We sell safety inputs and outputs that sit on an Ethernet field bus, and customers now need the programmable safety controller that reads their emergency stops, guards and light curtains and permits or removes the machine's outputs. It goes on a rail in a control cabinet.

1. Volume: 10,000 a year. Aim for a factory cost of €90, with tooling spread over three years.
2. Rail: 35 mm top-hat to EN 60715, either 7.5 mm deep and 1 mm thick or 15 mm deep and 1.5 mm thick. One person fits and removes the controller without tools, with at most 40 N at the finger.
3. Room: 125 mm up the cabinet, with any release open; 105 mm along the rail; 95 mm forward of the mounting plate on the 7.5 mm rail, without plugs or wiring. Mass up to 300 g.
4. Supply: 24 V DC, from 20.4 to 28.8 V, at most 5 W. Cabinet air 0 to 55 °C, no fan, IP20.
5. It takes our 12.5 mm wide, 12-pole wiring block. This hooks on a 3 mm round bar, swings onto six contact tongues (1.6 mm thick, 9.4 mm wide, 11.3 mm pitch) and latches 74 mm above the bar.
6. Two network plugs to IEC 60603-7, with their cables hanging down.
7. A 50 N pull on a plug or the wiring block, straight out from the rail, must not loosen anything. Provide a tie point for 10 N of hanging cable.
8. Cable-shield currents must reach the rail.
9. No single electronic fault may leave the outputs permitted.
10. Without a computer, an electrician sets one of 256 addresses, moves the program to a replacement unit and starts service actions. A brushing hand must not start one. Status shows on the front.

**Design reasoning**

**What the cabinet asks for**

Three needs shape the controller: a front crowded with plugs, switches and lamps, 5 W to lose without a fan, and a rail grip that resists a cable pull but opens by finger. I measure x up the cabinet, y along the rail and z forward from the controller's back.

The worst pull is on the wiring block's hinge bar, at x = -47. The rail's edges lie near x = -25 and 10, so the lower flange takes about 50 × 56 / 34 = 82 N, more than the pull itself.

**Four upright boards instead of one flat one**

No single fault may keep the outputs on, so two processors on separate boards run the same program and compare results. A third board handles the network and a fourth the supply. Together they have about 16,400 mm² of board. One flat board filling the whole 125 × 105 mm limit has 13,100 mm², so it would need a second layer, which would cover the first and keep its sockets and lamps from the front.

I stand the boards on edge, square to the rail, and plug them into a 48 × 83 mm backplane. Air rises between them, and each board has its own strip of front.

**One housing, used three times**

A single box would have fewer joints, but a deep tool of its own. Three different module housings would need six tools. The cost aim decides for one pair of housing halves, 24.8 mm wide at 25 mm pitch, which serves the network board and both processors at 30,000 pairs a year. Only the front covers and panels differ. The supply board gets a slice at 12.5 mm pitch to suit the wiring block.

The mass limit settles the material. Of about 250 g, the bare boards are some 60 g and the bought parts 19 g, which leaves about 170 g of plastic. Aluminium at the same 1.5 mm walls would turn that into about 380 g. I use flame-retardant polycarbonate (PC V0).

**Gripping two thicknesses of rail**

Four fixed hooks in the base take the upper flange, and two sliding bolts take the lower one. Hooks and noses slope by 0.4 mm per millimetre, so they wedge on either rail: 2 mm of lap on a 1 mm flange, 0.75 mm on a 1.5 mm flange.

One central bolt would save a lever, but the wiring block would then pull about 38 mm to one side of it. Bolts at y = 18.75 and 68.75 stand under the load better, though the nearer one takes some 82 × 63 / 50 = 103 N.

A latch that springs shut when released would need both levers held while the controller is lifted. Here each lever swings 48°. Its horn, 16.5 mm from the pivot, drives a 37° ramp on the bolt, passes dead centre after 5.55 mm of bolt travel and rests in a notch. Both levers stay open, the controller lifts 2.5 mm off its hooks and comes straight forward.

The bolts are acetal, for sliding, and the levers glass-filled polyamide, for stiffness at a 2.4 mm web. A stainless spring closes each bolt. Two prongs on the bolt lie over the lever's trunnion and keep it in its cradle, so there is no pivot pin.

**A path for shield currents**

A phosphor bronze leaf, soldered into the backplane, reaches through the base and touches the rail's upper flange. The rail pushes it back 1 mm, for 2 to 3 N.

**Plugs that point down**

Two network sockets side by side need 27 mm, and the housing is 21.8 mm wide inside. Facing straight forward, the plugs would stick out and their cables would have to bend down in front of them. So the sockets sit one above the other on two 42° slopes with a ledge between, and the cables leave downward. The windows are 15 × 13.1 mm and the sockets lie 1.8 mm behind the face.

**Settings without a computer**

Two 16-position switches give 16 × 16 = 256 addresses. A third chooses a service action, and a button whose top stays 0.3 to 0.8 mm below the panel confirms it. The program lives on a small memory board in a pull-out key with a finger fin. Ribs inside the key and blank covers meet the sockets of the wrong module, so a blank cover can't hide a network or key socket. Light guides bring the boards' lamps to windows in the front panels.

**Heat**

The network board draws 100 mA and each processor board 42 mA: 24 V × 0.184 A = 4.4 W. Over about 0.05 m² of surface, at 10 W/m²K, the case runs roughly 9 K above the cabinet air. Air enters through slots low down and leaves through a lattice at the top, with cells up to 4.5 mm wide.

**How the pieces are made**

- Housings, base, covers, end plate, key shell, levers, bolts, light guides and button cap are injection moulded. Most long walls have 0.6° of draft, and snap hooks stand over windows so that the tool can form their undersides.
- Panels are 0.5 mm polycarbonate film, cut by laser. It handles the 1 mm webs between lamp windows and engraves the dial ticks in the same run.
- The earth leaf is stamped in a progressive die and tinned.
- Boards are 1.6 mm FR4, with gold on the edge contacts.
- Network sockets, card-edge sockets, code switches and the push switch are bought.

**Order of assembly**

1. Pass the levers through the base's end wall and lay in the bolts.
2. Snap in the backplane with its sockets and earth leaf, then squeeze in the bolt springs.
3. Close the supply board into its shell and lid, and each other board between two housing halves. The button cap goes in with the second processor board.
4. Push the four housings down until their legs snap into the base.
5. Add covers, key, light guides and panels, and slide on the end plate.

No screws are used, which also serves the cost aim.

**Check against the brief**

1. *Cost:* not costed. The shared housing pair, repeated levers and bolts, and snap assembly serve it.
2. *Rail and finger force:* both rails fit at nominal size. I estimate 22 to 37 N at the lever; to be tested. The open jaws stand 35.5 mm apart, only 0.5 mm more than the nominal rail, before any play is taken off; the widest rails that EN 60715 allows are to be tested.
3. *Room:* met. Up the cabinet it is 113.5 mm with levers open, or 116 mm with the lift; along the rail 94.2 mm over the cable eye; in depth 85.8 mm over the key's fin. *Mass:* about 250 g by calculation with bare boards; their components, still to be weighed, must not add more than 50 g.
4. *Power:* 4.4 W at 24 V, without the supply board's loss. The same current at 28.8 V makes 5.3 W, over the limit, so that board needs a switching converter, its loss still to be worked out. Operation at both ends of the voltage range and at 55 °C is to be tested. *IP20:* met by size; no vent passes a 12.5 mm probe.
5. *Wiring block:* met by size: 3 mm bar, six 1.6 × 9.4 mm tongues at 11.3 mm pitch, latch 74 mm above the bar.
6. *Network plugs:* to be tested with real plugs and hoods, since the windows are close around them.
7. *50 N pull:* the wiring block's hinge bar sees about 50 × 8.5 / 4 / 2.4 = 44 MPa, and the housings' narrowest leg, taking the pull alone, about 40 MPa, against some 60 MPa at yield. The bar's play in the lid and the network sockets' solder joints, which these sums leave out, and the rail lock are to be tested. The bolts' wedge angle is 21.8°, and friction of 0.2 on both faces holds 22.6°; with less friction, only the spring holds them, so it must resist up to 103 × 0.4 = 41 N, or the slope must be flatter. *Tie point:* an eye is provided, but its hold under a lasting 10 N is to be tested. A light sideways pull can free the end plate, so its 0.75 mm dovetail lips must be made deeper.
8. *Shield currents:* the contact is provided; its resistance is to be tested.
9. *Single fault:* two processor boards are provided, but they share a supply and a network board, whose faults have to be analysed; firmware and safety level are to be tested.
10. *Settings and status:* 256 addresses are met; light guides and windows are provided for the lamps. The button is recessed, but only slightly, so a brushing hand is to be tested. Program transfer is to be tested with the firmware.

The weakest spot is the 0.75 mm lap on the thick rail. If it slips in the pull test, it needs more lap, with a longer bolt stroke and a wider lever swing.

design.py (build123d, millimetres) builds the pieces and their assembly, and ends with product, the parts list, where each made piece names the folder of its shop programs. Part 1 of 2:

FILE: design.py
from functools import cache
from math import cos, radians, sin, tan

from build123d import *


# x runs up the cabinet toward the lattice, y along the rail, z away from the rail.
X, Y, Z = Vector(1, 0, 0), Vector(0, 1, 0), Vector(0, 0, 1)
BOTH = (1, -1)
WALL, PCB, FILM = 1.5, 1.6, 0.5
DRAFT, SHUT_OFF = 0.6, 2.5  # degrees
PLAY = 0.2  # behind barbs, beside boards and over the bolts

# Envelope: one supply slice and three modules of two slices each
SLICE, HALF = 12.5, 12.4
MODULES = NETWORK_Y, KEY_Y, SERVICE_Y = [2 * SLICE * n for n in (1, 2, 3)]
BACK, FOOT, FRONT = -49, 49.5, 51.5  # x of the lower end, and of the upper end at the foot and at the rim
RIM, CEILING, TOP = 21, 76.5, 79
LAND_Y, SIDE_Y, FAR_Y = -1, 0.4, SERVICE_Y + HALF
GROOVES, GROOVE = (-44.5, -38.8, -33, -27.2, 37.5, 43.3), 1.3
LAND_END, DOVETAIL = 46.7, 0.9

# Base, for a top-hat rail to EN 60715, 35 x 7.5 x 1 or 35 x 15 x 1.5. With the levers open it goes straight on and drops
# onto its upper hooks; shut, the bolts wedge the lower flange. It comes off by opening the levers and lifting it 2.5 mm.
RAIL_X, RAIL_Z, RAIL_W, RAIL_T = -9, 7, 35, 1
CHANNEL_W, CHANNEL_H, FLOOR = 39, 8.2, 1.9
LIFT_X, LIFT_Y = -27.4, 1  # step in the channel's lower wall, which ends the lift
MOUTH, LAP, TAPER, RESERVE = 35.5, 2, 0.4, 0.5  # between open jaws, their lap on a 1 mm flange, their slope, the bolts' spare travel
HOOK_X, JAW_Z = LIFT_X + MOUTH, RAIL_Z - RAIL_T - LAP * TAPER
RAIL_HOOKS, HOOK_W = [SLICE * (2 * n + 0.5) for n in range(4)], 7
RAIL_PADS = ((-20, -10), (-2, 5), (14.5, 20))
FOOT_RELIEFS = (-46.5, -34.5, 17.8, 29.8)
VENT_COLUMNS = ((4.7, 4), (10.7, 4), (28.7, 5.2), (36.2, 5.2), (53.7, 5.2), (61.2, 5.2), (78.7, 5.2), (84.2, 2.6))  # y, width
VENT_ROWS, VENT_H = [3 + 3 * n for n in range(6)], 1.5

# Rail lock
LEVERS, MIDDLE, PADDLE_W = (1.5 * SLICE, 5.5 * SLICE), 3.5 * SLICE, 11.5
PIVOT_X, PIVOT_Z, TRUNNION, TRUNNION_L, WEB = 45, 5.2, 3, 5.6, 2.4
KEYHOLES, EYE_W = [(MIDDLE, 2.4, 13), *[(y, WEB + 0.4, 16.3) for y in LEVERS]], 4.6  # y, width and top of the slot
HORN, HORN_R, HORN_DIP = 16.5, 1.5, 6
RAMP, NOTCH, SWING = 37, 15, 48  # degrees; at dead centre the horn leaves the bolt's ramp and clicks into a notch
TRAVEL = HORN * (1 - cos(radians(RAMP + HORN_DIP))) / cos(radians(RAMP))
BOLT_W, TAIL_W, NOSE_W, CHEEK = 9.6, 5.8, 5.4, 1.45
SOLE, STRAP_Z, STRAP_TOP, BOLT_TOP = FLOOR + 0.05, 8.35, 10.75, RIM - PLAY
NOSE_X = HOOK_X + 2 * LAP - RAIL_W + RESERVE
HEAD_X, TAIL_X = NOSE_X - 3.5, RAIL_X + CHANNEL_W / 2 + WALL + TRAVEL  # the faces that stop the bolt
PRONG_X, PRONG_Z = 50.1, (PIVOT_Z + TRUNNION / 2 + 0.25, 9.2)
SPRING_D, SPRING_WIRE, SPRING_L = 6, 0.8, 19.2
SPRING_X, SPRING_Z = HEAD_X - 1.8 - SPRING_L, 4.5
EARTH_T, EARTH_W, EARTH_R = 0.4, 5, 1.2
EARTH_X, EARTH_TAB, EARTH_HOLE = -13.7, 1.6, 1.5
EARTH_FLATS, EARTH_BENDS = (1.6, 6, 13.6, 1.8), (90, -20, 50)

# Housings
ARCH = [(52.3, 38), (52.6, 51), (52, 64), (50, 78)]  # x, z of the lattice's cross ribs
RIDGE, RIDGE_W, FIN, CELL_W, LATTICE_X = 2, 10.8, 1.2, 4.5, 48.6
CELL_ROWS = ((39.1, 50.7, 50.4), (51.8, 63.5, 50.1), (64.6, 75.7, 48.3))  # z from, z to, x of the inner edge
END = [(FRONT, RIM), *ARCH, (48.7, 78), (48.7, 77.6), (47.6, 77.6), (47.6, 78.3), (47, TOP)]
END_ROOM = [(FRONT - WALL, RIM + WALL), *[(x - WALL, z) for x, z in ARCH[:3]], (LATTICE_X, CEILING)]
SEAM_X, FACET_X, CROWN_W, FACET_DROP = 4.5, 28.5, 15, 3.3
RAKE, SLOPE = 5.5, 42  # degrees
STEP_X, LEDGE_X, LEDGE_Z = -28, -33.5, 63.3
SEAT_Z, COVER_TABS, TAB_W, TAB_CATCH = 44, (-20.2, -1), 5, 52  # the tabs stand clear of the network sockets' tails
COVER_RIBS = [(-41, -5.5, 52), (-21, 0.5, 64)]  # middle of the lower edge
LOW_HOOKS = [(-41.6, 26.5, 3.4, 1), (40.4, 26.5, 3.4, 1)]  # x, z, width of the window, side of the arm
MODULE_HOOKS = [(9, 74.3, 3, -1), *LOW_HOOKS]
SUPPLY_HOOKS = [(32.6, 72.2, 2, -1), (41, 72.2, 2, -1), *LOW_HOOKS]
SUPPLY_POSTS = [(-36, 33), (41, 35), (34, 63)]
MODULE_POSTS = [*SUPPLY_POSTS, (8, 63)]
FAR_LEG, NEAR_LEG, SUPPLY_LEG, MULLION = (1.3, 6.1), (-1.3, -9.5), (11.2, 2.9), (6.5, 8.9)  # y from, y to
LEG_SEAT, LEG_PLAY, BARB = VENT_ROWS[2] + VENT_H / 2, 0.1, 0.7
SIDE_LEG_X, SIDE_LEG_Y, SIDE_LEG_W = 28, -11.7, 12

# Supply slice
LID_Y, SUPPLY_FLOOR, SUPPLY_CATCH, SUPPLY_RIDGE = 11.2, 1.7, 7, 6.4
TOWER_X, BAR = 27.4, (-46.8, 52.3)
CODING_RIBS = [-14.7 + 11.4 * n + side for n in range(4) for side in BOTH]
TONGUES, TONGUE_W, TONGUE_H = [-39 + 11.3 * n for n in range(6)], 9.4, 4.3

# Controls and lamps
DIALS, DIAL_Y, DIAL_D, DIAL_HOLE, SWITCH_Z = (16, 26.4), 1, 4, 4.6, 76.2
TICKS, TICK_R = 16, (3, 4)
LAMPS, LAMP_Y, WINDOW = [44.6 - 2.3 * n for n in range(6)], 3.3, (1.3, 2)
NETWORK_LAMPS, KEY_LAMPS, SERVICE_LAMPS = LAMPS[:3], LAMPS[:4] + LAMPS[5:], LAMPS[:4]
TACT_Y, TACT_Z, CAP_Z = 3, 73.7, 75  # the enter switch, its axis 4 mm off the board, and the foot of its cap
CAP_H, CAP_FLANGE, CAP_FLOAT = 3.2, 9, 0.45  # the cap floats under the roof, so that the board's play can't press the switch
LAMP_Z, PIPE_W, PIPE_D = 73.8, 1.2, 2.8
PANEL_EDGE = [(10, 7), (29, 10.7), (29.3, 11.5), (46, 11.5)]
PANEL = [*PANEL_EDGE[::-1], *[(x, -y) for x, y in PANEL_EDGE]]
PANEL_NOTCH = ((-1.4, -0.2), (-1.4, 1.3), (1.4, 1.3), (1.4, -0.2))
SUPPLY_PANEL = [(30, -0.2), *[(x + dx, y) for x in GROOVES[-2:] for dx, y in PANEL_NOTCH], (46, -0.2), (46, 11), (30, 11)]

# Boards and sockets
BOARD_Y, SUPPLY_BOARD_Y, BOARD_TOP = 7, 8.8, 75.8
PIN, PILOT, BOARD_HOLE, BOSS = 1.8, 4.2, 2.2, 4.3
BUS_W, BUS_Z = 16, 15
BUS_YS = [SUPPLY_BOARD_Y + PCB / 2, *[y + BOARD_Y + PCB / 2 for y in MODULES]]
BACKPLANE_X, BACKPLANE_Y, BACKPLANE_Z = (-34, 14), (2.5, 85.4), 11.2
BACKPLANE_HOOKS = (8, MIDDLE, 80)
BACKPLANE_POSTS = [(x, y) for x in (-21, 3) for y in (6, 37, 50.5, 78)]
BACKPLANE_PINS = [BACKPLANE_POSTS[0], BACKPLANE_POSTS[-1]]
JACK_PEGS = ((5.7, 10.9, 3.25), (7.75, 13.95, 1.6))  # side, depth and hole of its pegs and shield tails
JACK_AT, JACK_DEPTH, JACK_WINDOW = 9.5, 1.8, (-7.5, 7.5, -6.5, 6.6)  # the window passes the back and hood of a plug to IEC 60603-7

# Memory key
KEY_AT, KEY_L, KEY_H = 10.3, 17.4, 5.8
KEY_FIN_Y, KEY_FIN_H = -5.5, 16.5
CARD_W, CARD_Y, CARD_END = 11, 3.3, -11
SLEEVE, KEY_SOCKET_AT = (-7, 7, -2.9, 6.1), -4.5
DETENT_W, DETENT_T, DETENT_Z, DETENT = 7, 1.2, -7.5, 0.55

# End plate
PLATE_END, PLATE_Y, PLATE_Z, PLATE_STEP = 49.2, LAND_Y - 0.15, (3.6, 39), 20.4
CATCH_X, CATCH_Z, EYE_Y = -8, 10.6, -6.8


def span(u0, u1, v0, v1):
    return [(u0, v0), (u1, v0), (u1, v1), (u0, v1)]


def about(u, v, width, height):
    return span(u - width / 2, u + width / 2, v - height / 2, v + height / 2)


def across(axis, at):
    """The sketch plane square to an axis: (y, z) on X, (x, z) on Y, (x, y) on Z."""
    return Plane.YZ.offset(at) if axis.X else Plane.XZ.offset(-at) if axis.Y else Plane.XY.offset(at)


def prism(axis, outline, start, end, draft=DRAFT, grow=0, corner=0):
    """An outline sketched at start and extruded to end, narrowing by the draft."""
    way = axis * (end - start)
    with BuildSketch(across(axis, start)) as sketch:
        Polygon(*outline, align=None)
        if grow:
            offset(amount=grow, kind=Kind.INTERSECTION)
        if corner:
            fillet(sketch.vertices(), corner)
    body = Solid.extrude(sketch.sketch.face(), way)
    sides = [face for face in body.faces() if abs(face.normal_at().dot(axis)) < 0.5]
    return body.draft(sides, Plane(axis * start, z_dir=way), draft) if draft else body


def pad(axis, outline, *sizes, mode=Mode.ADD, **options):
    """Adds the prism of an outline, or of each in a list, to the part being built."""
    add([prism(axis, one, *sizes, **options) for one in (outline if isinstance(outline[0], list) else [outline])], mode=mode)


def pocket(*sizes, **options):
    pad(*sizes, mode=Mode.SUBTRACT, **options)


def trim(*sizes, **options):
    pad(*sizes, mode=Mode.INTERSECT, **options)


def peg(axis, places, diameter, start, end, mode=Mode.ADD):
    """Round posts or holes; long ones are drafted."""
    with BuildSketch(across(axis, start)) as sketch, Locations(*places):
        Circle(diameter / 2)
    way = axis * (end - start)
    bodies = [Solid.extrude(face, way) for face in sketch.sketch.faces()]
    if way.length > 3:
        bodies = [body.draft(body.faces().filter_by(GeomType.CYLINDER), Plane(axis * start, z_dir=way), DRAFT) for body in bodies]
    add(bodies, mode=mode)


def deck(x):
    return 54.4 + x * tan(radians(RAKE))


def on_slope(x, along, out=0):
    """A place on the cover's slope that meets the ledge at x; its z stands square to the slope."""
    return Pos(x, 0, LEDGE_Z) * Rot(0, -SLOPE, 0) * Pos(along, 0, out)


KEY_SEAT = on_slope(STEP_X, KEY_AT)
JACK_SEATS = [on_slope(STEP_X, JACK_AT), on_slope(LEDGE_X, -JACK_AT)]


# ---------------------------------------------------------------- base and rail lock

BASE_SIDE = [(BACK + 0.3, 0), (FOOT, 0), (FRONT, RIM), (BACK, RIM)]
BASE_ROOM = [(BACK + 0.3 + WALL, FLOOR), (FOOT + 0.2 - WALL, FLOOR), (FRONT - WALL, RIM), (BACK + WALL, RIM)]


def catch_windows():
    """Moulding windows in the floor, under the hooks for the backplane and for the modules' side legs."""
    catch = BACKPLANE_Z + PCB + LEG_PLAY
    return [*[prism(Z, about(x + way * 1.7, y, 4, 8), 0, catch) & prism(Z, about(x - way * 0.5, y, 4, 5.3), 0, catch, SHUT_OFF)
              for x, way in zip(BACKPLANE_X, BOTH) for y in BACKPLANE_HOOKS],
            *[Pos(SIDE_LEG_X, y + SIDE_LEG_Y) * (prism(Z, span(-10, 10, -0.9, 4), 0, LEG_SEAT) & prism(Z, about(0, -2, SIDE_LEG_W + 1.3, 5.8), 0, LEG_SEAT, SHUT_OFF))
              for y in MODULES]]


def roof_windows():
    """Openings in the rail channel: over the fixed hooks, for the bolts' heads and for the earth spring."""
    right, roof = RAIL_X + CHANNEL_W / 2, CHANNEL_H + WALL
    over_hook = prism(Y, [(HOOK_X - 1, JAW_Z - TAPER), (HOOK_X + 3, JAW_Z + 3 * TAPER), (HOOK_X + 3, RIM), (HOOK_X - 1, RIM)], 0, FAR_Y, 0)
    return [*[prism(Z, about(right - 1.4, y, 3.2, HOOK_W + 0.8), roof, JAW_Z - 1, SHUT_OFF) & over_hook for y in RAIL_HOOKS],
            *[prism(Z, about(HEAD_X - 2.9, y, 6, BOLT_W + 1.1), roof, FLOOR, SHUT_OFF) for y in LEVERS],
            prism(Z, span(EARTH_X + 7, right - 0.1, MIDDLE - 3.2, MIDDLE + 3.2), roof, CHANNEL_H)]


def base_room():
    with BuildPart() as room:
        pad(Y, BASE_ROOM, 0, FAR_Y, 0)
        trim(Z, span(-60, 60, SUPPLY_FLOOR, FAR_Y - WALL), RIM, 0)
        pocket(Z, span(LIFT_X - FLOOR, RAIL_X + CHANNEL_W / 2 + WALL, -5, 95), FLOOR, CHANNEL_H + WALL)
        with Locations(*[(0, y) for y in LEVERS]):  # troughs for the bolts, grooves for their springs and room for the levers' gate marks
            pad(Z, about(RAIL_X, 0, 50, BOLT_W + 2 * PLAY), CHANNEL_H + WALL, STRAP_Z - 0.05, 0)
            pad(Z, span(SPRING_X - 0.1, LIFT_X + 0.5, -1.8, 1.8), FLOOR, SPRING_Z - SPRING_D / 2 - 0.1, 0)
            pad(Z, about(PIVOT_X - HORN + 3, 0, 4.6, WEB + 0.4), FLOOR, FLOOR - 0.6, 0)
    return room.part


def make_base():
    left, right, roof, edge = RAIL_X - CHANNEL_W / 2, RAIL_X + CHANNEL_W / 2, CHANNEL_H + WALL, LAND_END + DOVETAIL
    with BuildPart() as base:
        pad(Y, BASE_SIDE, LAND_Y, FAR_Y, 0)
        trim(Z, span(-60, 60, LAND_Y, FAR_Y), RIM, 0)
        # Rail channel; the rail seats on pads at the sides and on the troughs that the bolts run in
        pocket(Z, [(left, -5), (right, -5), (right, 95), (LIFT_X, 95), (LIFT_X, LIFT_Y), (left, LIFT_Y)], 0, CHANNEL_H)
        pad(Z, [span(RAIL_X + x0, RAIL_X + x1, y - 0.75, y + 0.75) for y in (0, 1.2, FAR_Y - 1) for x0, x1 in RAIL_PADS], CHANNEL_H, RAIL_Z, 0)
        pad(Z, [about(RAIL_X, y, CHANNEL_W + 1, BOLT_W + 2 * (PLAY + WALL)) for y in LEVERS], CHANNEL_H, RAIL_Z, 0)
        add(base_room(), mode=Mode.SUBTRACT)
        # Side grooves for the next slice; dovetail and catch for the end plate
        pocket(Z, [span(x - GROOVE / 2 - 0.1, x + GROOVE / 2 + 0.1, -3, SIDE_Y + 0.2) for x in GROOVES], 0, RIM)
        pocket(Z, [span(way * (edge - 0.2), way * 60, -3, SIDE_Y + 0.2) for way in BOTH], 0, RIM)
        pocket(Z, [[(way * (edge + 0.1), LAND_Y + 0.4), (way * (edge + 0.1), SIDE_Y), (way * LAND_END, SIDE_Y)] for way in BOTH], CATCH_Z, RIM, 0)
        pocket(Z, about(CATCH_X, LAND_Y, 9, 2), RAIL_Z, CATCH_Z)
        pocket(Z, [about(x, 0, 7, 8) for x in FOOT_RELIEFS], 0, 0.7, 0)
        # Tapered hooks for the rail's upper flange
        with Locations(*[(0, y) for y in RAIL_HOOKS]):
            pad(Y, [(HOOK_X, JAW_Z), (HOOK_X, JAW_Z - 0.4), (right + 0.1, 0.5), (HOOK_X + 3, 0.5), (HOOK_X + 3, JAW_Z + 3 * TAPER)], -HOOK_W / 2, HOOK_W / 2, 0)
        add(roof_windows(), mode=Mode.SUBTRACT)
        # Bolt guides, lever cradles and spring seats
        with Locations(*[(0, y) for y in LEVERS]):
            pad(Z, [span(right + 1, 40, way * (TAIL_W / 2 + PLAY), way * (TAIL_W / 2 + 1.4)) for way in BOTH], FLOOR, 6)
            with BuildSketch(Plane.XZ, mode=Mode.PRIVATE) as cradle:
                Polygon((PIVOT_X - 3, FLOOR), (PIVOT_X + 4, FLOOR), (PIVOT_X + 4, PIVOT_Z + 0.8), (PIVOT_X - 2.9, PIVOT_Z + 0.8), align=None)
                with Locations((PIVOT_X, PIVOT_Z + 1)):
                    SlotCenterToCenter(2, TRUNNION + PLAY, rotation=90, mode=Mode.SUBTRACT)
            add([Solid.extrude(Pos(0, way * (WEB / 2 + PLAY)) * cradle.sketch.face(), Y * way * 1.7) for way in BOTH])
            pad(Z, span(BACK + 1, SPRING_X, -SPRING_D / 2, SPRING_D / 2), 1, SPRING_Z + SPRING_D / 2 - 0.2)
        # Posts and hooks for the backplane, and hooks for the modules' side legs
        peg(Z, BACKPLANE_POSTS, 3, roof, BACKPLANE_Z)
        peg(Z, BACKPLANE_PINS, PIN, BACKPLANE_Z, BACKPLANE_Z + 2)
        with Locations(*[(0, y) for y in BACKPLANE_HOOKS]):
            add([prism(Z, about(x - way * 0.5, 0, 2.2, 8), FLOOR, 15.2) & prism(Z, about(x, 0, 8, 5.2), 0, 15.2, SHUT_OFF) for x, way in zip(BACKPLANE_X, BOTH)])
            pocket(Y, [[(x + way * 0.7, 13.2), (x + way * 0.7, 15.3), (x - way * 0.4, 15.3)] for x, way in zip(BACKPLANE_X, BOTH)], -3, 3, 0)
        with Locations(*[(SIDE_LEG_X, y + SIDE_LEG_Y) for y in MODULES]):
            add(prism(Z, span(-10, 10, -2.6, 0.1), FLOOR, LEG_SEAT + 2) & prism(Z, about(0, 0, SIDE_LEG_W + 1.2, 8), 0, LEG_SEAT + 2, SHUT_OFF))
        add(catch_windows(), mode=Mode.SUBTRACT)
        # Keyholes for the levers, and vents
        pocket(X, [span(y - EYE_W / 2, y + EYE_W / 2, FLOOR, 8.5) for y, _, _ in KEYHOLES], FRONT, PIVOT_X + 3.2, 0)
        pocket(X, [span(y - slot / 2, y + slot / 2, FLOOR, top) for y, slot, top in KEYHOLES], FRONT, 47, 0)
        vents = [about(y, z, width, VENT_H) for y, width in VENT_COLUMNS for z in VENT_ROWS]
        pocket(X, vents, FRONT, 47, 0)
        # Windows for the bolts' prongs; vents and windows for the wide legs in the lower end
        pocket(X, [span(y - TAIL_W / 2 - 0.3, y + TAIL_W / 2 + 0.3, PIVOT_Z + 0.8, PRONG_Z[1] + 0.4) for y in LEVERS], FRONT, 47, 0)
        legs = [SUPPLY_LEG, *[[y + side for side in NEAR_LEG] for y in MODULES]]
        pocket(X, vents[2 * len(VENT_ROWS):] + [span(near - PLAY, far + PLAY, LEG_SEAT - VENT_H, LEG_SEAT) for far, near in legs], BACK, -46, 0)
    return base.part


def horn_tip(swing):
    """Centre of the horn's round end, from the pivot."""
    rise = radians(swing - HORN_DIP)
    return -HORN * cos(rise), HORN * sin(rise)


def make_lever():
    """Built round its pivot."""
    x, z = horn_tip(0)
    with BuildPart() as lever:
        with BuildSketch(Plane.XZ):
            with BuildLine():
                ThreePointArc((6.4, 1.1), (9.3, 4.1), (10.6, 8.3))
                Polyline((10.6, 8.3), (13.5, 13.5), (13, 14.3), (8.8, 12.2), (8.8, 11), (10.6, 11.7), (9.1, 8.8))
                ThreePointArc((9.1, 8.8), (8, 5), (5.7, 2.4))
                Polyline((5.7, 2.4), (5.7, 1.7), (6.4, 1.1))
            make_face()
        extrude(amount=PADDLE_W / 2)
        draft([face for face in lever.faces() if abs(face.normal_at().Y) < 0.5], Plane.XZ, DRAFT)
        pad(Z, [(6.5, 0), (6.5, -WEB / 2), (8.9, 0.3 - PADDLE_W / 2), (8.9, 0)], 11.1, 12.1, 0)
        # Gusseted web, horn and trunnion
        pad(Y, [(x, z + HORN_R), (x, z - HORN_R), (x + 4, z - HORN_R), (-1.5, -2.4), (1, -1.7), (5.7, 2), (6.4, 1.8), (8.6, 4.4), (10, 8.8), (11.3, 12), (6.5, 12),
                (6.2, 8.4), (3, 5.5)], 0, -WEB / 2, 0)
        peg(Y, [(x, z)], 2 * HORN_R, 0, -WEB / 2)
        peg(Y, [(0, 0)], TRUNNION, 0, -TRUNNION_L / 2)
        mirror(about=Plane.XZ)
    return lever.part


def ramp(z, behind=0):
    """The point at height z on the bolt's ramp, which the shut lever's horn just touches, or on a line behind it."""
    x, rest = horn_tip(0)
    return PIVOT_X + x + (z - PIVOT_Z - rest) * tan(radians(RAMP)) - (HORN_R + behind) / cos(radians(RAMP)), z


HORN_STOP = PIVOT_Z + horn_tip(SWING)[1] + HORN_R
CREST_X, CREST_Z = ramp(PIVOT_Z + (HORN + HORN_R) * sin(radians(RAMP)))
BOLT_UNDERSIDE = [(HEAD_X - 0.3, SOLE), (HEAD_X, STRAP_Z), (TAIL_X, STRAP_Z), (TAIL_X + 0.3, SOLE), (PIVOT_X - 4, SOLE), (PIVOT_X - 3.4, PRONG_Z[0])]
BOLT_SIDE = [(-39.5, SOLE), *BOLT_UNDERSIDE, (PRONG_X, PRONG_Z[0]), (PRONG_X - 0.2, PRONG_Z[1]), (43, PRONG_Z[1]), (40.5, BOLT_TOP), (20.3, BOLT_TOP), (20.1, STRAP_TOP),
             (HEAD_X - 0.5, STRAP_TOP), (HEAD_X - 0.7, BOLT_TOP), (-31, BOLT_TOP), (-31.5, 7.3), (-39.3, 7.3)]
HORN_SLOT = [ramp(SOLE), (PRONG_X + 1, SOLE), (PRONG_X + 0.2, HORN_STOP), (CREST_X + (HORN_STOP - CREST_Z) * tan(radians(NOTCH)), HORN_STOP), (CREST_X, CREST_Z)]


def horn_slot():
    return prism(Y, HORN_SLOT, -5, 5, 0) & prism(Z, about(0, 0, 120, TAIL_W - 2 * CHEEK + PLAY), SOLE, RIM)


def nose_coring():
    return prism(Z, span(HEAD_X - 0.4, NOSE_X, -0.7, 0.7), SOLE, JAW_Z - 1.2)


def nose_window():
    return prism(Z, span(HEAD_X - 0.5, NOSE_X + 0.4, -NOSE_W / 2 - 0.3, NOSE_W / 2 + 0.3), STRAP_TOP, JAW_Z - 0.4, SHUT_OFF)

def make_bolt():
    """A head with the wedge nose, a strap across the rail, and a tail with the lever's ramp and two prongs over its trunnion.
    Head and tail slide under the housing."""
    with BuildPart() as bolt:
        pad(Y, BOLT_SIDE, -5, 5, 0)
        trim(Z, [(x, way * width / 2) for way in BOTH for x, width in ((-45, BOLT_W), (TAIL_X - 5, BOLT_W), (TAIL_X - 0.5, TAIL_W), (55, TAIL_W))[::way]], SOLE, RIM)
        add([horn_slot(), nose_window()], mode=Mode.SUBTRACT)
        pad(Y, [(NOSE_X, JAW_Z), (NOSE_X, JAW_Z - 0.4), (NOSE_X - LAP - RESERVE, SOLE), (HEAD_X - 1, SOLE), (HEAD_X - 1, JAW_Z + 3 * TAPER),
                (NOSE_X - 3, JAW_Z + 3 * TAPER)], -NOSE_W / 2, NOSE_W / 2, 0)
        # Open bay for the spring, and coring under the nose and between the fins
        add(nose_coring(), mode=Mode.SUBTRACT)
        inner = BOLT_W / 2 - CHEEK
        pocket(Z, span(-45, SPRING_X + SPRING_L + 0.1, -inner, inner), STRAP_TOP, SOLE)
        pocket(Z, span(-45, 0, -inner, inner), RIM, STRAP_TOP)
        add(prism(Y, [(20.1, 3.5), ramp(3.5, 2), ramp(RIM, 2), (19.8, RIM)], -5, 5, 0) & prism(Z, about(0, 0, 120, TAIL_W - 2 * CHEEK), RIM, SOLE), mode=Mode.SUBTRACT)
    return bolt.part


def make_spring():
    with BuildPart() as spring:
        with BuildSketch():
            Circle(SPRING_D / 2)
            Circle(SPRING_D / 2 - SPRING_WIRE, mode=Mode.SUBTRACT)
        extrude(amount=SPRING_L)
    return spring.part


def make_earth_spring():
    """Solder tab, foot under the backplane, and a leaf that stands free until the rail presses its heel up by 1 mm, with 3 N."""
    mid = EARTH_R + EARTH_T / 2
    with BuildPart() as leaf:
        with BuildLine() as path:
            at, heading = Vector(0, EARTH_R), -Y
            Line(at + Y * EARTH_FLATS[0], at)
            for angle, length in zip(EARTH_BENDS, EARTH_FLATS[1:]):
                bend = JernArc(at, heading, mid, angle)
                heading = heading.rotate(Axis.Z, angle)
                at = Line(bend @ 1, bend @ 1 + heading * length) @ 1
        with BuildSketch(Plane.XY.offset(EARTH_R + EARTH_FLATS[0])):
            Rectangle(EARTH_T, EARTH_W)
        sweep(path=Plane.XZ * path.wire())
        for way in BOTH:
            pocket(Z, span(-1, mid, way * EARTH_TAB / 2, way * EARTH_W), -1, 5, 0)
        peg(Z, [(mid + EARTH_FLATS[1] / 2, 0)], EARTH_HOLE, -1, 1, Mode.SUBTRACT)
    return leaf.part


def plate_lip_windows():
    return [prism(Y, span(way * (LAND_END - 0.2), way * (LAND_END + DOVETAIL + 0.2), CATCH_Z, PLATE_STEP), -5, PLATE_Y, 0) for way in BOTH]


def make_end_plate():
    low, high = PLATE_Z
    face, flange, notch = PLATE_Y - WALL, LAND_END + DOVETAIL + 0.2, {1: RAIL_X + CHANNEL_W / 2 + 0.3, -1: LIFT_X}
    with BuildPart() as plate:
        pad(Y, span(-PLATE_END, PLATE_END, low, high), SIDE_Y - 0.15, face, 0, corner=0.8)
        pad(Y, span(-PLATE_END, PLATE_END, PLATE_STEP, high), face, face - 0.5, 0, corner=0.8)
        pocket(Y, span(-flange, flange, 0, 45), PLATE_Y, 1, 0)
        pocket(Y, [(notch[way] + way * x, z) for way in BOTH for x, z in ((1.2, low), (0, low + 2.2), (0, CATCH_Z))[::way]], -5, 1, 0)
        add(plate_lip_windows(), mode=Mode.SUBTRACT)
        for way in BOTH:
            pad(Z, [(way * flange, LAND_Y + 0.5), (way * flange, SIDE_Y - 0.15), (way * (flange - 0.75), SIDE_Y - 0.15)], CATCH_Z, PLATE_STEP, 0)
            pocket(Y, span(way * (flange - 0.8), way * 50, 26.5, 37), -5, face + 0.4, 0)
            pocket(Y, about(CATCH_X + way * 4.5, CATCH_Z, 1.4, 10), -5, 1, 0, corner=0.65)
        # Thumb ledge, and the centre catch with its cable-tie eye
        pad(Z, about(CATCH_X, face - 0.5, 7, 2.4), PLATE_STEP - 0.1, PLATE_STEP + 1, 0, corner=0.8)
        with BuildSketch(Plane.XY.offset(CATCH_Z)) as eye:
            Polygon((CATCH_X - 3.8, PLATE_Y), (CATCH_X - 3.7, EYE_Y), (CATCH_X + 3.7, EYE_Y), (CATCH_X + 3.8, PLATE_Y), align=None)
            fillet(eye.vertices().group_by(Axis.Y)[0], 2)
        extrude(amount=-WALL)
        pocket(Z, about(CATCH_X, face - 1.5, 4.6, 2.6), CATCH_Z, CATCH_Z - WALL, 0, corner=0.8)
        pad(X, [(PLATE_Y, CATCH_Z - WALL), (PLATE_Y + 0.9, CATCH_Z - 0.4), (PLATE_Y + 0.9, CATCH_Z - PLAY), (PLATE_Y, CATCH_Z - PLAY)], CATCH_X - 3, CATCH_X + 3, 0)
    return plate.part


# ---------------------------------------------------------------- housings

MODULE_SIDE = [(BACK, RIM), *END, (SEAM_X, TOP), (SEAM_X, SEAT_Z), (BACK, SEAT_Z)]
MODULE_ROOM = [(BACK + WALL, RIM + WALL), *END_ROOM, (BACK + WALL, CEILING)]
SUPPLY_SIDE = [(BACK, RIM), *END, (TOWER_X + 1.6, TOP), (TOWER_X + 0.3, 76), (TOWER_X, deck(TOWER_X)), (-44, deck(-44)), (-45.5, 47), (BACK, 46)]
SUPPLY_ROOM = [(BACK + WALL, RIM + WALL), *END_ROOM, (TOWER_X + 2, CEILING), (TOWER_X + WALL, deck(TOWER_X) - WALL), (-43, deck(-43) - WALL), (-44.4, 45.8), (BACK + WALL, 44.8)]
HINGE_BAY = [(BACK - 1, 45.5), (-45.3, 46.8), (-43.8, deck(-43.8)), (-43.8, 57), (BACK - 1, 57)]
LATCH_SLOT, LATCH_L = about(TOWER_X + 1, 73, 4, 2), 8
INLETS, INLET_L = [about(BACK, 25.7 + 3.8 * n, 4, 2.4) for n in range(5)], 8
BUS_SLOT = about(RAIL_X, RIM + 1, BUS_W + 1.6, 3.4)


def module_room(way):
    return prism(Y, MODULE_ROOM, 0, way * (HALF - WALL))


def supply_room():
    return prism(Y, SUPPLY_ROOM, LID_Y, SUPPLY_FLOOR)


def lattice(y, rows=ARCH, width=RIDGE_W):
    """One slice of the vent lattice: an arched ridge with two columns of three cells."""
    sections = [(x, min(z, 77.8)) for x, z in rows]
    loft([Face(Wire.make_polygon([(x - 0.2, y - width / 2, z), (x + RIDGE, y - 0.4, z), (x + RIDGE, y + 0.4, z), (x - 0.2, y + width / 2, z)])) for x, z in sections], ruled=True)
    x, z = ARCH[-1]
    pocket(Y, [(x, z), (x + 3, z - 1.3), (x + 3, z)], y - 6, y + 6, 0)
    pocket(Z, [(x + 0.3, y - 2.6), (x + 1.5, y), (x + 0.3, y + 2.6)], z, z - 1.1, 0)
    for low, high, inner in CELL_ROWS:
        pocket(X, [span(y + way * FIN / 2, y + way * (FIN / 2 + CELL_W), low, high) for way in BOTH], 55, inner)


def hook_windows(places, outside, catch):
    way = 1 if catch > outside else -1
    ends = outside, catch + way * PLAY / 2
    return [prism(Y, about(x, z - way * arm * 0.95, 5, 3), *ends) & prism(Y, about(x, z + way * arm * 0.45, width, 3), *ends, SHUT_OFF) for x, z, width, arm in places]


def hooks(places, outside, root, catch):
    """Snap hooks that meet their twins at the catch plane, each over its moulding window."""
    way = 1 if catch > outside else -1
    ends = root, catch + way * 1.8
    for x, z, width, arm in places:
        up = way * arm
        add(prism(Y, about(x, z + up * 0.65, 5, 2.1), *ends) & prism(Y, about(x, z, width - 0.06, 6), outside, ends[1], SHUT_OFF))
        pocket(X, [(catch + way * 0.3, z - up * 0.45), (catch + way * 1.9, z - up * 0.45), (catch + way * 1.9, z + up * 0.5)], x - width / 2, x + width / 2, 0)
    add(hook_windows(places, outside, catch), mode=Mode.SUBTRACT)


LEG_CATCH = LEG_SEAT - LEG_PLAY
LEG = [(-0.1, RIM + 1), (-0.1, LEG_CATCH), (BARB, LEG_CATCH), (BARB, LEG_CATCH - 0.2), (-0.6, LEG_CATCH - 1.9), (-1.55, LEG_CATCH - 1.9),
       (-1.6, RIM - 0.6), (-2.1, RIM), (-2.1, RIM + 1)]  # out from the face that it snaps behind, z
KEEPER = span(-39.7, -38.3, SPRING_Z + SPRING_D / 2 + 0.3, RIM + 1)  # keeps the bolt's spring in its bay


def leg_outlines():
    """The upper and the lower leg, which follow the base's end walls and snap into a vent or window."""
    return [[(low + (high - low) * (z - FLOOR) / (RIM - FLOOR) + way * out, z) for out, z in LEG]
            for (low, _), (high, _), way in ((BASE_ROOM[1], BASE_ROOM[2], 1), (BASE_ROOM[0], BASE_ROOM[3], -1))]


def side_leg_relief():
    """The room from the seam to the side leg, drafted toward the leg."""
    return (prism(Y, about(SIDE_LEG_X, RIM - 9.75, 30, 20), 0, SIDE_LEG_Y + 1)
            & prism(Y, about(SIDE_LEG_X, RIM, SIDE_LEG_W + 1, 28), 0, SIDE_LEG_Y + 1, SHUT_OFF))


def pilots(places, start, end):
    """Pins with a tapered tip, through a board's holes."""
    way = 1 if end > start else -1
    peg(Y, places, PIN, start, end - way * 0.6)
    add([Solid.make_cone(PIN / 2 - 0.06, 0.5, 0.6, Plane((x, end - way * 0.6, z), z_dir=Y * way)) for x, z in places])


def housing_half(way):
    """What both halves of a wide module share; way is -1 for the near half, 1 for the far one."""
    outside, inside, ridge = way * HALF, way * (HALF - WALL), way * SLICE / 2
    with BuildPart() as half:
        pad(Y, MODULE_SIDE, 0, outside)
        add(module_room(way), mode=Mode.SUBTRACT)
        lattice(ridge)
        # Apron, fin, low cell, chevron and marks under the lattice
        x, z = ARCH[0]
        pad(Y, [(FRONT, 25.8), (x - 0.1, 28), (x - 0.1, z), (FRONT, z)], ridge, outside)
        pad(X, span(ridge - FIN / 2, ridge + FIN / 2, 26.5, z), FRONT, x + RIDGE - 0.1)
        pocket(Y, [(x - 0.1, 26.4), (x + RIDGE, z), (x + 3, z), (x + 3, 26.4)], ridge - 1, ridge + 1, 0)
        pocket(X, [(way * 0.8, 37.4), (way * 5.3, 37.4), (way * 5.3, 31), (way * 0.8, 34.3)], 53, 50, 0)
        pad(X, [(0, 33.8), (way * 5.7, 29.6), (way * 5.7, 28.3), (0, 32.5)], FRONT, x + 0.4, 0)
        pocket(X, span(0, way * 4.8, 27, 28), 53, FRONT - 0.1, 0)
        pocket(X, about(way * 8.3, 24, 4, 1.2), 53, FRONT - 0.4, 0)
        # Roof: facet, panel recess and switch holes
        pad(X, [(way * 8.9, CEILING + 0.1), (way * 11, CEILING + 0.1), (way * 11, CEILING - WALL)], SEAM_X + 0.2, 18, 0)
        with BuildSketch(across(X, SEAM_X)):
            Polygon((way * CROWN_W / 2, TOP), (outside, TOP - FACET_DROP), (outside, TOP), align=None)
        run = Vector(FACET_X - SEAM_X, way * 4, 0)
        extrude(amount=run.length, dir=run.normalized(), mode=Mode.SUBTRACT)
        pocket(Z, PANEL, TOP, TOP - FILM, 0, grow=0.1)
        peg(Z, [(x, DIAL_Y) for x in DIALS], DIAL_HOLE, TOP, SWITCH_Z, Mode.SUBTRACT)
        # Air inlets and the cover's snap tabs
        pocket(Y, INLETS, 0, way * INLET_L, SHUT_OFF)
        for x in COVER_TABS:
            pad(X, [(inside + way * y, z) for y, z in ((0, SEAT_Z - 4), (0, SEAT_Z - 0.1), (-0.2, SEAT_Z), (-0.2, TAB_CATCH), (0.65, TAB_CATCH), (0.65, TAB_CATCH + 0.3),
                                                      (-0.5, TAB_CATCH + 2.4), (-1.4, TAB_CATCH + 2.4), (-1.4, SEAT_Z - 2))], x - TAB_W / 2, x + TAB_W / 2, 0)
    return half.part


def make_near_half():
    with BuildPart() as half:
        add(housing_half(-1))
        hooks(MODULE_HOOKS, -HALF, WALL - HALF, 0)
        # Posts that take the far half's pilots before the hooks meet, legs and spring keeper
        peg(Y, MODULE_POSTS, BOSS + 0.3, WALL - HALF, BOARD_Y - PLAY)
        peg(Y, MODULE_POSTS, BOARD_HOLE, BOARD_Y - PLAY, WALL - HALF + 0.1, Mode.SUBTRACT)
        pad(Y, [leg_outlines()[1], KEEPER], *NEAR_LEG)
        add(side_leg_relief(), mode=Mode.SUBTRACT)
        pad(X, [(SIDE_LEG_Y - out, z) for out, z in LEG], SIDE_LEG_X - SIDE_LEG_W / 2, SIDE_LEG_X + SIDE_LEG_W / 2, 0)
    return half.part


def light_guide_seat():
    middle, length = (LAMPS[0] + LAMPS[-1]) / 2, LAMPS[0] - LAMPS[-1] + PIPE_W + 0.3
    pocket(Z, about(middle, LAMP_Y, length, PIPE_D + 0.3), TOP, CEILING - 0.2, 0)
    pocket(Z, about(middle, LAMP_Y + 0.5, length + 1, PIPE_D + 1.3), TOP, TOP - FILM - 1, 0)


def make_far_half():
    with BuildPart() as half:
        add(housing_half(1))
        hooks(MODULE_HOOKS, HALF, HALF - WALL, 0)
        peg(Y, MODULE_POSTS, BOSS, HALF - WALL, BOARD_Y + PCB)
        pilots(MODULE_POSTS, BOARD_Y + PCB, BOARD_Y - PILOT)
        pocket(Y, BUS_SLOT, 0, BOARD_Y + PCB + 0.3, SHUT_OFF)
        light_guide_seat()
        pad(Y, leg_outlines(), *FAR_LEG)
    return half.part


def cheek(start, end):
    """An upright of the terminal block's hinge."""
    pad(Y, span(BACK + 0.2, BAR[0] + 2, 45.5, BAR[1]), start, end, 0)
    peg(Y, [BAR], 4, start, end)


def make_supply_shell():
    y = SUPPLY_RIDGE
    with BuildPart() as shell:
        pad(Y, SUPPLY_SIDE, LID_Y, LAND_Y)
        add(supply_room(), mode=Mode.SUBTRACT)
        pocket(Y, [(-25, 23), (35.5, 23), (35.5, 55), (TOWER_X, 55), (-25, deck(-25) - 2)], SUPPLY_FLOOR, LAND_Y + WALL, 0)
        # Grooved side
        for outline in (*[about(x, 50, GROOVE, 70) for x in GROOVES], span(LAND_END, 60, 0, 90), span(-60, -LAND_END, 0, 90), span(-60, -43.3, 44, 90)):
            pocket(Y, outline, LAND_Y, SIDE_Y, 0)
        for x0, x1 in ((31.6, 34.2), (34.8, 37), (38, 42)):
            pocket(Y, span(x0, x1, 66.5, 76), LAND_Y, LAND_Y + 0.2, 0)
        # Lattice with its side rib, hollow arrow, slot and window
        pad(Y, [(49.5, 39.3), (52.1, 39.3), *[(x - 0.2, z - 0.2) for x, z in ARCH[1:]], (48.9, 77.8)], SIDE_Y, SIDE_Y - 0.7, 0)
        lattice(y, [(52.6, 50), *ARCH[1:]], 9.4)
        pad(X, [(y - 3.6, 39), (y + 3.6, 39), (y + 0.3, 48.5), (y - 0.3, 48.5)], CELL_ROWS[0][2], 55.4)
        pocket(X, [(y - 2.1, 40.1), (y + 2.1, 40.1), (y, 46)], 55.4, FRONT + 0.3)
        pocket(X, about(y, 34.3, 5.5, 1.1), 53, FRONT + 0.1, 0, corner=0.5)
        pocket(X, about(y + 0.8, 28.7, 3.2, 3.8), 53, 50, 0, corner=0.8)
        pocket(X, about(8.8, 24, 3.4, 1.2), 53, FRONT - 0.4, 0)
        # Bay for the terminal block, which is sold apart: latch slot, coding ribs, board slot and hinge bar
        pocket(Y, LATCH_SLOT, LID_Y, LID_Y - LATCH_L)
        for x in CODING_RIBS:
            pad(Z, span(x - 0.5, x + 0.5, LAND_Y + 0.4, 5.3), deck(x) - 0.5, deck(x) + 0.8, 0)
        pocket(Y, span(-47, TONGUES[-1] + TONGUE_W / 2 + 0.4, 47.2, 60), LID_Y, SUPPLY_BOARD_Y - 0.55, 0)
        pocket(Y, HINGE_BAY, LID_Y, SIDE_Y + WALL)
        cheek(SIDE_Y, SIDE_Y + WALL)
        peg(Y, [BAR], 3, SIDE_Y + WALL, LID_Y - 0.8)
        peg(Y, [BAR], 1.5, LID_Y - 0.8, HALF - 0.2)
        peg(Y, [BAR], 1.1, SIDE_Y, SIDE_Y + 1.3, Mode.SUBTRACT)
        pocket(Y, BUS_SLOT, LID_Y, SUPPLY_BOARD_Y - 0.2)
        pocket(Y, INLETS, LID_Y, LID_Y - INLET_L, SHUT_OFF)
        pocket(Z, SUPPLY_PANEL, TOP, TOP - FILM, 0, grow=0.2)
        light_guide_seat()
        hooks(SUPPLY_HOOKS, LAND_Y, SUPPLY_FLOOR, SUPPLY_CATCH)
        peg(Y, SUPPLY_POSTS, 3.2, SUPPLY_FLOOR, SUPPLY_BOARD_Y - PLAY)
        pilots(SUPPLY_POSTS, SUPPLY_BOARD_Y - PLAY, LID_Y - PLAY)
        # Wide legs for the pull of the wiring; the upper one has a barb in each of two vents
        pad(Y, leg_outlines(), *SUPPLY_LEG)
        pocket(X, span(*MULLION, 0, LEG_SEAT), FRONT, 46, 0)
    return shell.part


def make_supply_lid():
    with BuildPart() as lid:
        pad(Y, SUPPLY_SIDE, LID_Y, HALF, 0)
        cheek(LID_Y, HALF)
        peg(Y, [BAR], 4, LID_Y, LID_Y - 0.7)
        peg(Y, [BAR], 1.8, LID_Y - 0.7, HALF, Mode.SUBTRACT)
        peg(Y, SUPPLY_POSTS, BOSS, LID_Y, SUPPLY_BOARD_Y + PCB)
        peg(Y, SUPPLY_POSTS, BOARD_HOLE, LID_Y, SUPPLY_BOARD_Y + PCB, Mode.SUBTRACT)
        hooks(SUPPLY_HOOKS, HALF, LID_Y, SUPPLY_CATCH)
    return lid.part


COVER_END = [(SEAM_X - 0.4, SEAT_Z), (SEAM_X - 0.05, TOP)]


def hood(wall):
    """The cover's stepped and faceted body, less a wall; it runs on past the seat and the seam."""
    rise, rake = tan(radians(SLOPE)), tan(radians(RAKE))
    with BuildPart() as body:
        with BuildSketch(across(X, SEAM_X)):
            lean = 0.35 if wall else 0
            Polygon(*[(way * y, z) for way in BOTH for y, z in ((HALF, SEAT_Z - 3), (HALF - lean, TOP - FACET_DROP), (CROWN_W / 2, TOP))[::way]], align=None)
            if wall:
                offset(amount=-wall, kind=Kind.INTERSECTION)
        extrude(amount=60, dir=Vector(-1, 0, -rake).normalized())
        trim(Y, [(BACK - 0.1, 38), (10, 38), (10, LEDGE_Z + (10 - STEP_X) * rise), (STEP_X, LEDGE_Z), (LEDGE_X, LEDGE_Z), (BACK + 0.1, LEDGE_Z + (BACK + 0.1 - LEDGE_X) * rise)],
                  -SLICE, SLICE, 0, grow=-wall)
    return body.part


@cache
def cover_shell():
    with BuildPart() as cover:
        add(hood(0))
        add(hood(WALL), mode=Mode.SUBTRACT)
        trim(Y, [(-60, SEAT_Z), *COVER_END, (-60, TOP)], -SLICE, SLICE, 0)
        for x in COVER_TABS:
            pocket(Y, about(x, TAB_CATCH + 1, TAB_W, 2), -SLICE, SLICE, 0, grow=PLAY)
    return cover.part


def cover_with(ribs, window=None, seats=(), catch=None):
    """A rib under a slope meets the socket of a module that the cover isn't meant for"""
    with BuildPart() as cover:
        add(cover_shell())
        for x, y, z in ribs:
            add(prism(Z, about(x, y, 10, 1.3), z + 10, z) & hood(WALL / 2))
        if catch:
            add(catch & hood(WALL / 2))
        for seat in seats:
            with Locations(seat):
                pocket(Z, span(*window), 1, -WALL - 0.1, 0)
    return cover.part


def make_network_cover():
    return cover_with([], JACK_WINDOW, JACK_SEATS)


KEY_WINDOW = [size + play for size, play in zip(SLEEVE, (-0.2, 0.2, -0.2, 0.2))]


def make_key_cover():
    """The key's detent snaps under a rib beside the window"""
    x, y = (KEY_SEAT * Pos(0, 0, DETENT_Z / 2)).position.X, KEY_WINDOW[2]
    rib = prism(Z, span(x - 5.5, x + 5.5, y - 1.6, y + 0.05), TOP - 5, SEAT_Z + 10)
    lead_in = prism(X, [(y - 0.9, 0), (y + 0.1, 0), (y + 0.1, -0.5)], -DETENT_W / 2 - 0.5, DETENT_W / 2 + 0.5, 0)
    return cover_with(COVER_RIBS[:1], KEY_WINDOW, [KEY_SEAT], rib & KEY_SEAT * prism(Z, about(0, 0, 30, 20), 0, DETENT_Z, 0)) - KEY_SEAT * lead_in


def make_blank_cover():
    return cover_with(COVER_RIBS)

def make_light_guide():
    """Six pipes on a bar; their 45 degree ends turn the lamps' light to the panel."""
    low, half = LAMP_Z - TOP + FILM, PIPE_D / 2
    with BuildPart() as guide:
        pad(X, span(-half, half + 1, -1, 0), LAMPS[-1] - PIPE_W / 2, LAMPS[0] + PIPE_W / 2, 0)
        with Locations(*[(x, 0) for x in LAMPS]):
            pad(X, [(-half, -1), (-half, low + half), (half - 0.5, low - half + 0.5), (half, low - half + 0.5), (half, -1)], -PIPE_W / 2, PIPE_W / 2, 0)
    return guide.part


def make_button_cap():
    """Its flange is trapped under the roof and lies on the switch's plunger."""
    with BuildPart() as cap:
        peg(Z, [(0, 0)], DIAL_D, 0, CAP_H)
        fillet(cap.edges().sort_by(Axis.Z)[-1], 0.4)
        peg(Z, [(0, 0)], CAP_FLANGE, 0, 1)
    return cap.part


# ---------------------------------------------------------------- panels

PANELS = {  # outline, lamp windows, round holes, dials with ticks
    "network": (PANEL, NETWORK_LAMPS, DIALS, DIALS),
    "key": (PANEL, KEY_LAMPS, (), ()),
    "service": (PANEL, SERVICE_LAMPS, DIALS, DIALS[1:]),
    "supply": (SUPPLY_PANEL, LAMPS[:1], (), ()),
}


def make_panel(kind):
    outline, lamps, holes, dials = PANELS[kind]
    with BuildPart() as panel:
        with BuildSketch():
            Polygon(*outline, align=None)
            with Locations(*[(x, LAMP_Y) for x in lamps]):
                Rectangle(*WINDOW, mode=Mode.SUBTRACT)
            for x in holes:
                with Locations((x, DIAL_Y)):
                    Circle(DIAL_HOLE / 2, mode=Mode.SUBTRACT)
        extrude(amount=FILM)
        for x in dials:
            with BuildSketch(Plane.XY.offset(FILM)), Locations((x, DIAL_Y)), PolarLocations(sum(TICK_R) / 2, TICKS):
                Rectangle(TICK_R[1] - TICK_R[0], 0.2)
            extrude(amount=-0.3, mode=Mode.SUBTRACT)
    return panel.part


# ---------------------------------------------------------------- memory key

KEY_OUTLINE = [(x, way * y) for way in BOTH for x, y in ((KEY_L / 2, CROWN_W / 2), (5, HALF), (-KEY_L / 2, HALF))[::way]]


def make_key_shell():
    end = KEY_L / 2
    with BuildPart() as key:
        pad(X, [(KEY_FIN_Y + way * y, z) for way in BOTH for y, z in ((1.9, KEY_H), (1.4, KEY_FIN_H - 1), (1.8, KEY_FIN_H - 0.8), (1.8, KEY_FIN_H))[::way]], -end, end, 0)
        trim(Y, [(way * x, z) for way in BOTH for x, z in ((end, 0), (end - 0.1, 8), (4.2, KEY_FIN_H))[::way]], -HALF, HALF, 0)
        pad(Z, KEY_OUTLINE, 0, KEY_H)
        # Hollow, guide sleeve and grooves for the card
        pocket(Z, KEY_OUTLINE, 0, KEY_H - WALL, grow=-1.3)
        pocket(Z, about(0, KEY_FIN_Y, 9, 1.3), KEY_H - WALL, 11)
        pad(Z, span(-end + 1, end - 1, *SLEEVE[2:]), KEY_H - WALL, 0)
        pad(Z, span(*SLEEVE), KEY_H - WALL, -3.5)
        pocket(Z, span(-4.5, 4.5, SLEEVE[2] + 1.2, SLEEVE[3] - 1.2), -3.5, KEY_H - WALL)
        pocket(Z, span(SLEEVE[0] + 1.2, SLEEVE[1] - 1.2, SLEEVE[2] + 1.2, CARD_Y - PCB - 1.2), -3.5, KEY_H - WALL)
        pocket(Z, about(0, CARD_Y - PCB / 2, CARD_W + 0.3, PCB + 0.25), -3.5, KEY_H - WALL)
        # Detent tongue in the sleeve's wall: 30 degrees going in, 45 degrees and about 8 N coming out
        y, crest, root = SLEEVE[2], SLEEVE[2] - PLAY - DETENT, KEY_H - WALL
        pocket(Z, about(0, y + 0.5, DETENT_W + 2.4, 2), -3.5, root)
        pad(X, [(crest - 0.1, root), (crest - 0.05, 0), (y, 0), (y, DETENT_Z + 0.1), (crest, DETENT_Z - DETENT - 0.1), (crest, DETENT_Z - 0.9), (y + 0.3, DETENT_Z - 2.7),
                (y + DETENT_T - 0.1, DETENT_Z - 2.7), (y + DETENT_T + 0.05, root)], -DETENT_W / 2, DETENT_W / 2, 0)
    return key.part


# ---------------------------------------------------------------- boards

BOARD_FOOT = [(-46, 30), (-39, 30), (-39, 23.5), (RAIL_X - BUS_W / 2, 23.5), (RAIL_X - BUS_W / 2, BUS_Z), (RAIL_X + BUS_W / 2, BUS_Z), (RAIL_X + BUS_W / 2, 23.5),
              (38, 23.5), (38, 30), (47.5, 30), (47.5, BOARD_TOP)]
MODULE_BOARD = [*BOARD_FOOT, (11, BOARD_TOP), (11, 72.8), (-14, 72.8), (STEP_X + 1, LEDGE_Z - 2.2), (LEDGE_X + 1, LEDGE_Z - 2.2), (-46, 49)]
TONGUE = [(way * (TONGUE_W / 2 - inset), up) for way in BOTH for inset, up in ((0, 1.5), (0, TONGUE_H - 0.6), (0.6, TONGUE_H))[::way]]
TONGUE_EDGE = [(x + side, deck(x + side) + up) for x in TONGUES[::-1] for side, up in TONGUE]
SUPPLY_BOARD = [*BOARD_FOOT, (42.5, BOARD_TOP), (42.5, 69.5), (30, 69.5), (30, 54), (TONGUE_EDGE[0][0], 54),
                *TONGUE_EDGE[1:-1], (TONGUE_EDGE[-1][0], 48.5), (-42, 46.5), (-42, 44), (-46, 44)]
BOLT_NOTCH = [(x, way * (BOLT_W / 2 + 0.7)) for way in BOTH for x in (BACKPLANE_X[0], HEAD_X + 0.5)[::way]]
BACKPLANE = [*span(*BACKPLANE_X, *BACKPLANE_Y), *[(x, y + side) for y in LEVERS[::-1] for x, side in BOLT_NOTCH]]
BOARDS = {  # outline, holes
    "module": (MODULE_BOARD, MODULE_POSTS),
    "supply": (SUPPLY_BOARD, SUPPLY_POSTS),
    "backplane": (BACKPLANE, BACKPLANE_PINS),
    "key": (span(-CARD_W / 2, CARD_W / 2, CARD_END, KEY_H - WALL), []),
}


def jack_holes(side, depth):
    places = [(seat * Pos(way * side, 0, -JACK_DEPTH - depth)).position for seat in JACK_SEATS for way in BOTH]
    return [(at.X, at.Z) for at in places]


def make_board(kind, *part_holes):
    """A bare board; part_holes are (places, diameter) for the pegs and tabs of what is soldered to it."""
    outline, holes = BOARDS[kind]
    with BuildPart() as board:
        pad(Z, outline, 0, PCB, 0, corner=0.6)
        for places, diameter in ((holes, BOARD_HOLE), *part_holes):
            if places:
                peg(Z, places, diameter, 0, PCB, Mode.SUBTRACT)
    return board.part


def make_network_board():
    return make_board("module", *[(jack_holes(side, depth), hole) for side, depth, hole in JACK_PEGS])


def make_backplane():
    return make_board("backplane", ([(EARTH_X, MIDDLE)], BOARD_HOLE))


# ---------------------------------------------------------------- bought parts

def make_selector_body():
    with BuildPart() as body:
        pad(Z, span(-4.9, 4.9, -4.9, BOARD_Y - DIAL_Y), 0, -7, 0)
        peg(Z, [(0, 0)], DIAL_D + 0.1, 0, -2.3, Mode.SUBTRACT)
    return body.part


def make_rotor():
    top = TOP - SWITCH_Z
    with BuildPart() as rotor:
        with BuildSketch(Plane.XY.offset(-2.3)):
            Circle(DIAL_D / 2)
        extrude(amount=top + 2.3)
        pocket(Z, [(-0.35, 1.5), (-0.35, -0.4), (-1, -0.4), (0, -1.7), (1, -0.4), (0.35, -0.4), (0.35, 1.5)], top, top - 1, 0)
    return rotor.part


def make_button_body():
    """A 6 x 6 tact switch on its right-angle bracket."""
    with BuildPart() as body:
        pad(Z, span(-3.75, 3.75, -3.4, BOARD_Y - TACT_Y), 0, -6.8, 0)
        pocket(Z, about(0, 0, 6.5, 10), -3.5, -6.8, 0)
        peg(Z, [(0, 0)], 3.6, 0, -1.3, Mode.SUBTRACT)
    return body.part


def make_plunger():
    with BuildPart() as plunger:
        peg(Z, [(0, 0)], 3.5, -1, CAP_Z - TACT_Z)
    return plunger.part


def make_jack():
    """8P8C socket to IEC 60603-7, its latch toward the board."""
    with BuildPart() as jack:
        pad(Z, span(-8, 8, BOARD_Y - 13.5, BOARD_Y), 0, -21.3, 0)
        for width, reach in ((11.9, 2.3), (6.3, 4.2), (4.1, 6)):
            pocket(Z, span(-width / 2, width / 2, -4.6, reach), 0, -14, 0)
        for side, depth, hole in JACK_PEGS:
            peg(Y, [(way * side, -depth) for way in BOTH], hole - 0.15, BOARD_Y, BOARD_Y + 3.2)
    return jack.part


def make_bus_socket():
    with BuildPart() as socket:
        pad(Z, about(0, 0, BUS_W + 3, 5), 0, 7.8, 0)
        pocket(Z, about(0, 0, BUS_W + 0.4, PCB), 7.8, 1.7, 0)
    return socket.part


def make_key_socket():
    with BuildPart() as socket:
        pad(Z, span(-7, 7, -0.5, BOARD_Y), 0, -9, 0)
        pocket(Z, about(0, CARD_Y - PCB / 2, CARD_W + 0.4, PCB + 0.6), 0, -7, 0)
        # Six contact springs grip the card
        with Locations(*[(x, CARD_Y - PCB / 2) for x in (-2.54, 0, 2.54)]):
            pad(X, [[(way * (PCB / 2 + 0.3), -2), (way * (PCB / 2 - 0.03), -4), (way * (PCB / 2 + 0.3), -6)] for way in BOTH], -0.5, 0.5, 0)
    return socket.part


if __name__ == "__main__":
    near, far, guide, module_board = make_near_half(), make_far_half(), make_light_guide(), make_board("module")
    lever, bolt, spring, jack, bus_socket = make_lever(), make_bolt(), make_spring(), make_jack(), make_bus_socket()
    selector, rotor = make_selector_body(), make_rotor()
    upright = Rot(90, 0, 0)
    key_seat = Pos(0, KEY_Y, 0) * KEY_SEAT
    key_way = [-sin(radians(SLOPE)), 0, cos(radians(SLOPE))]
    selectors = [(x, y + DIAL_Y, SWITCH_Z) for x, y in ((DIALS[0], NETWORK_Y), (DIALS[1], NETWORK_Y), (DIALS[1], SERVICE_Y))]
    button, cap = (DIALS[0], SERVICE_Y + TACT_Y, TACT_Z), (DIALS[0], SERVICE_Y + DIAL_Y, CAP_Z)
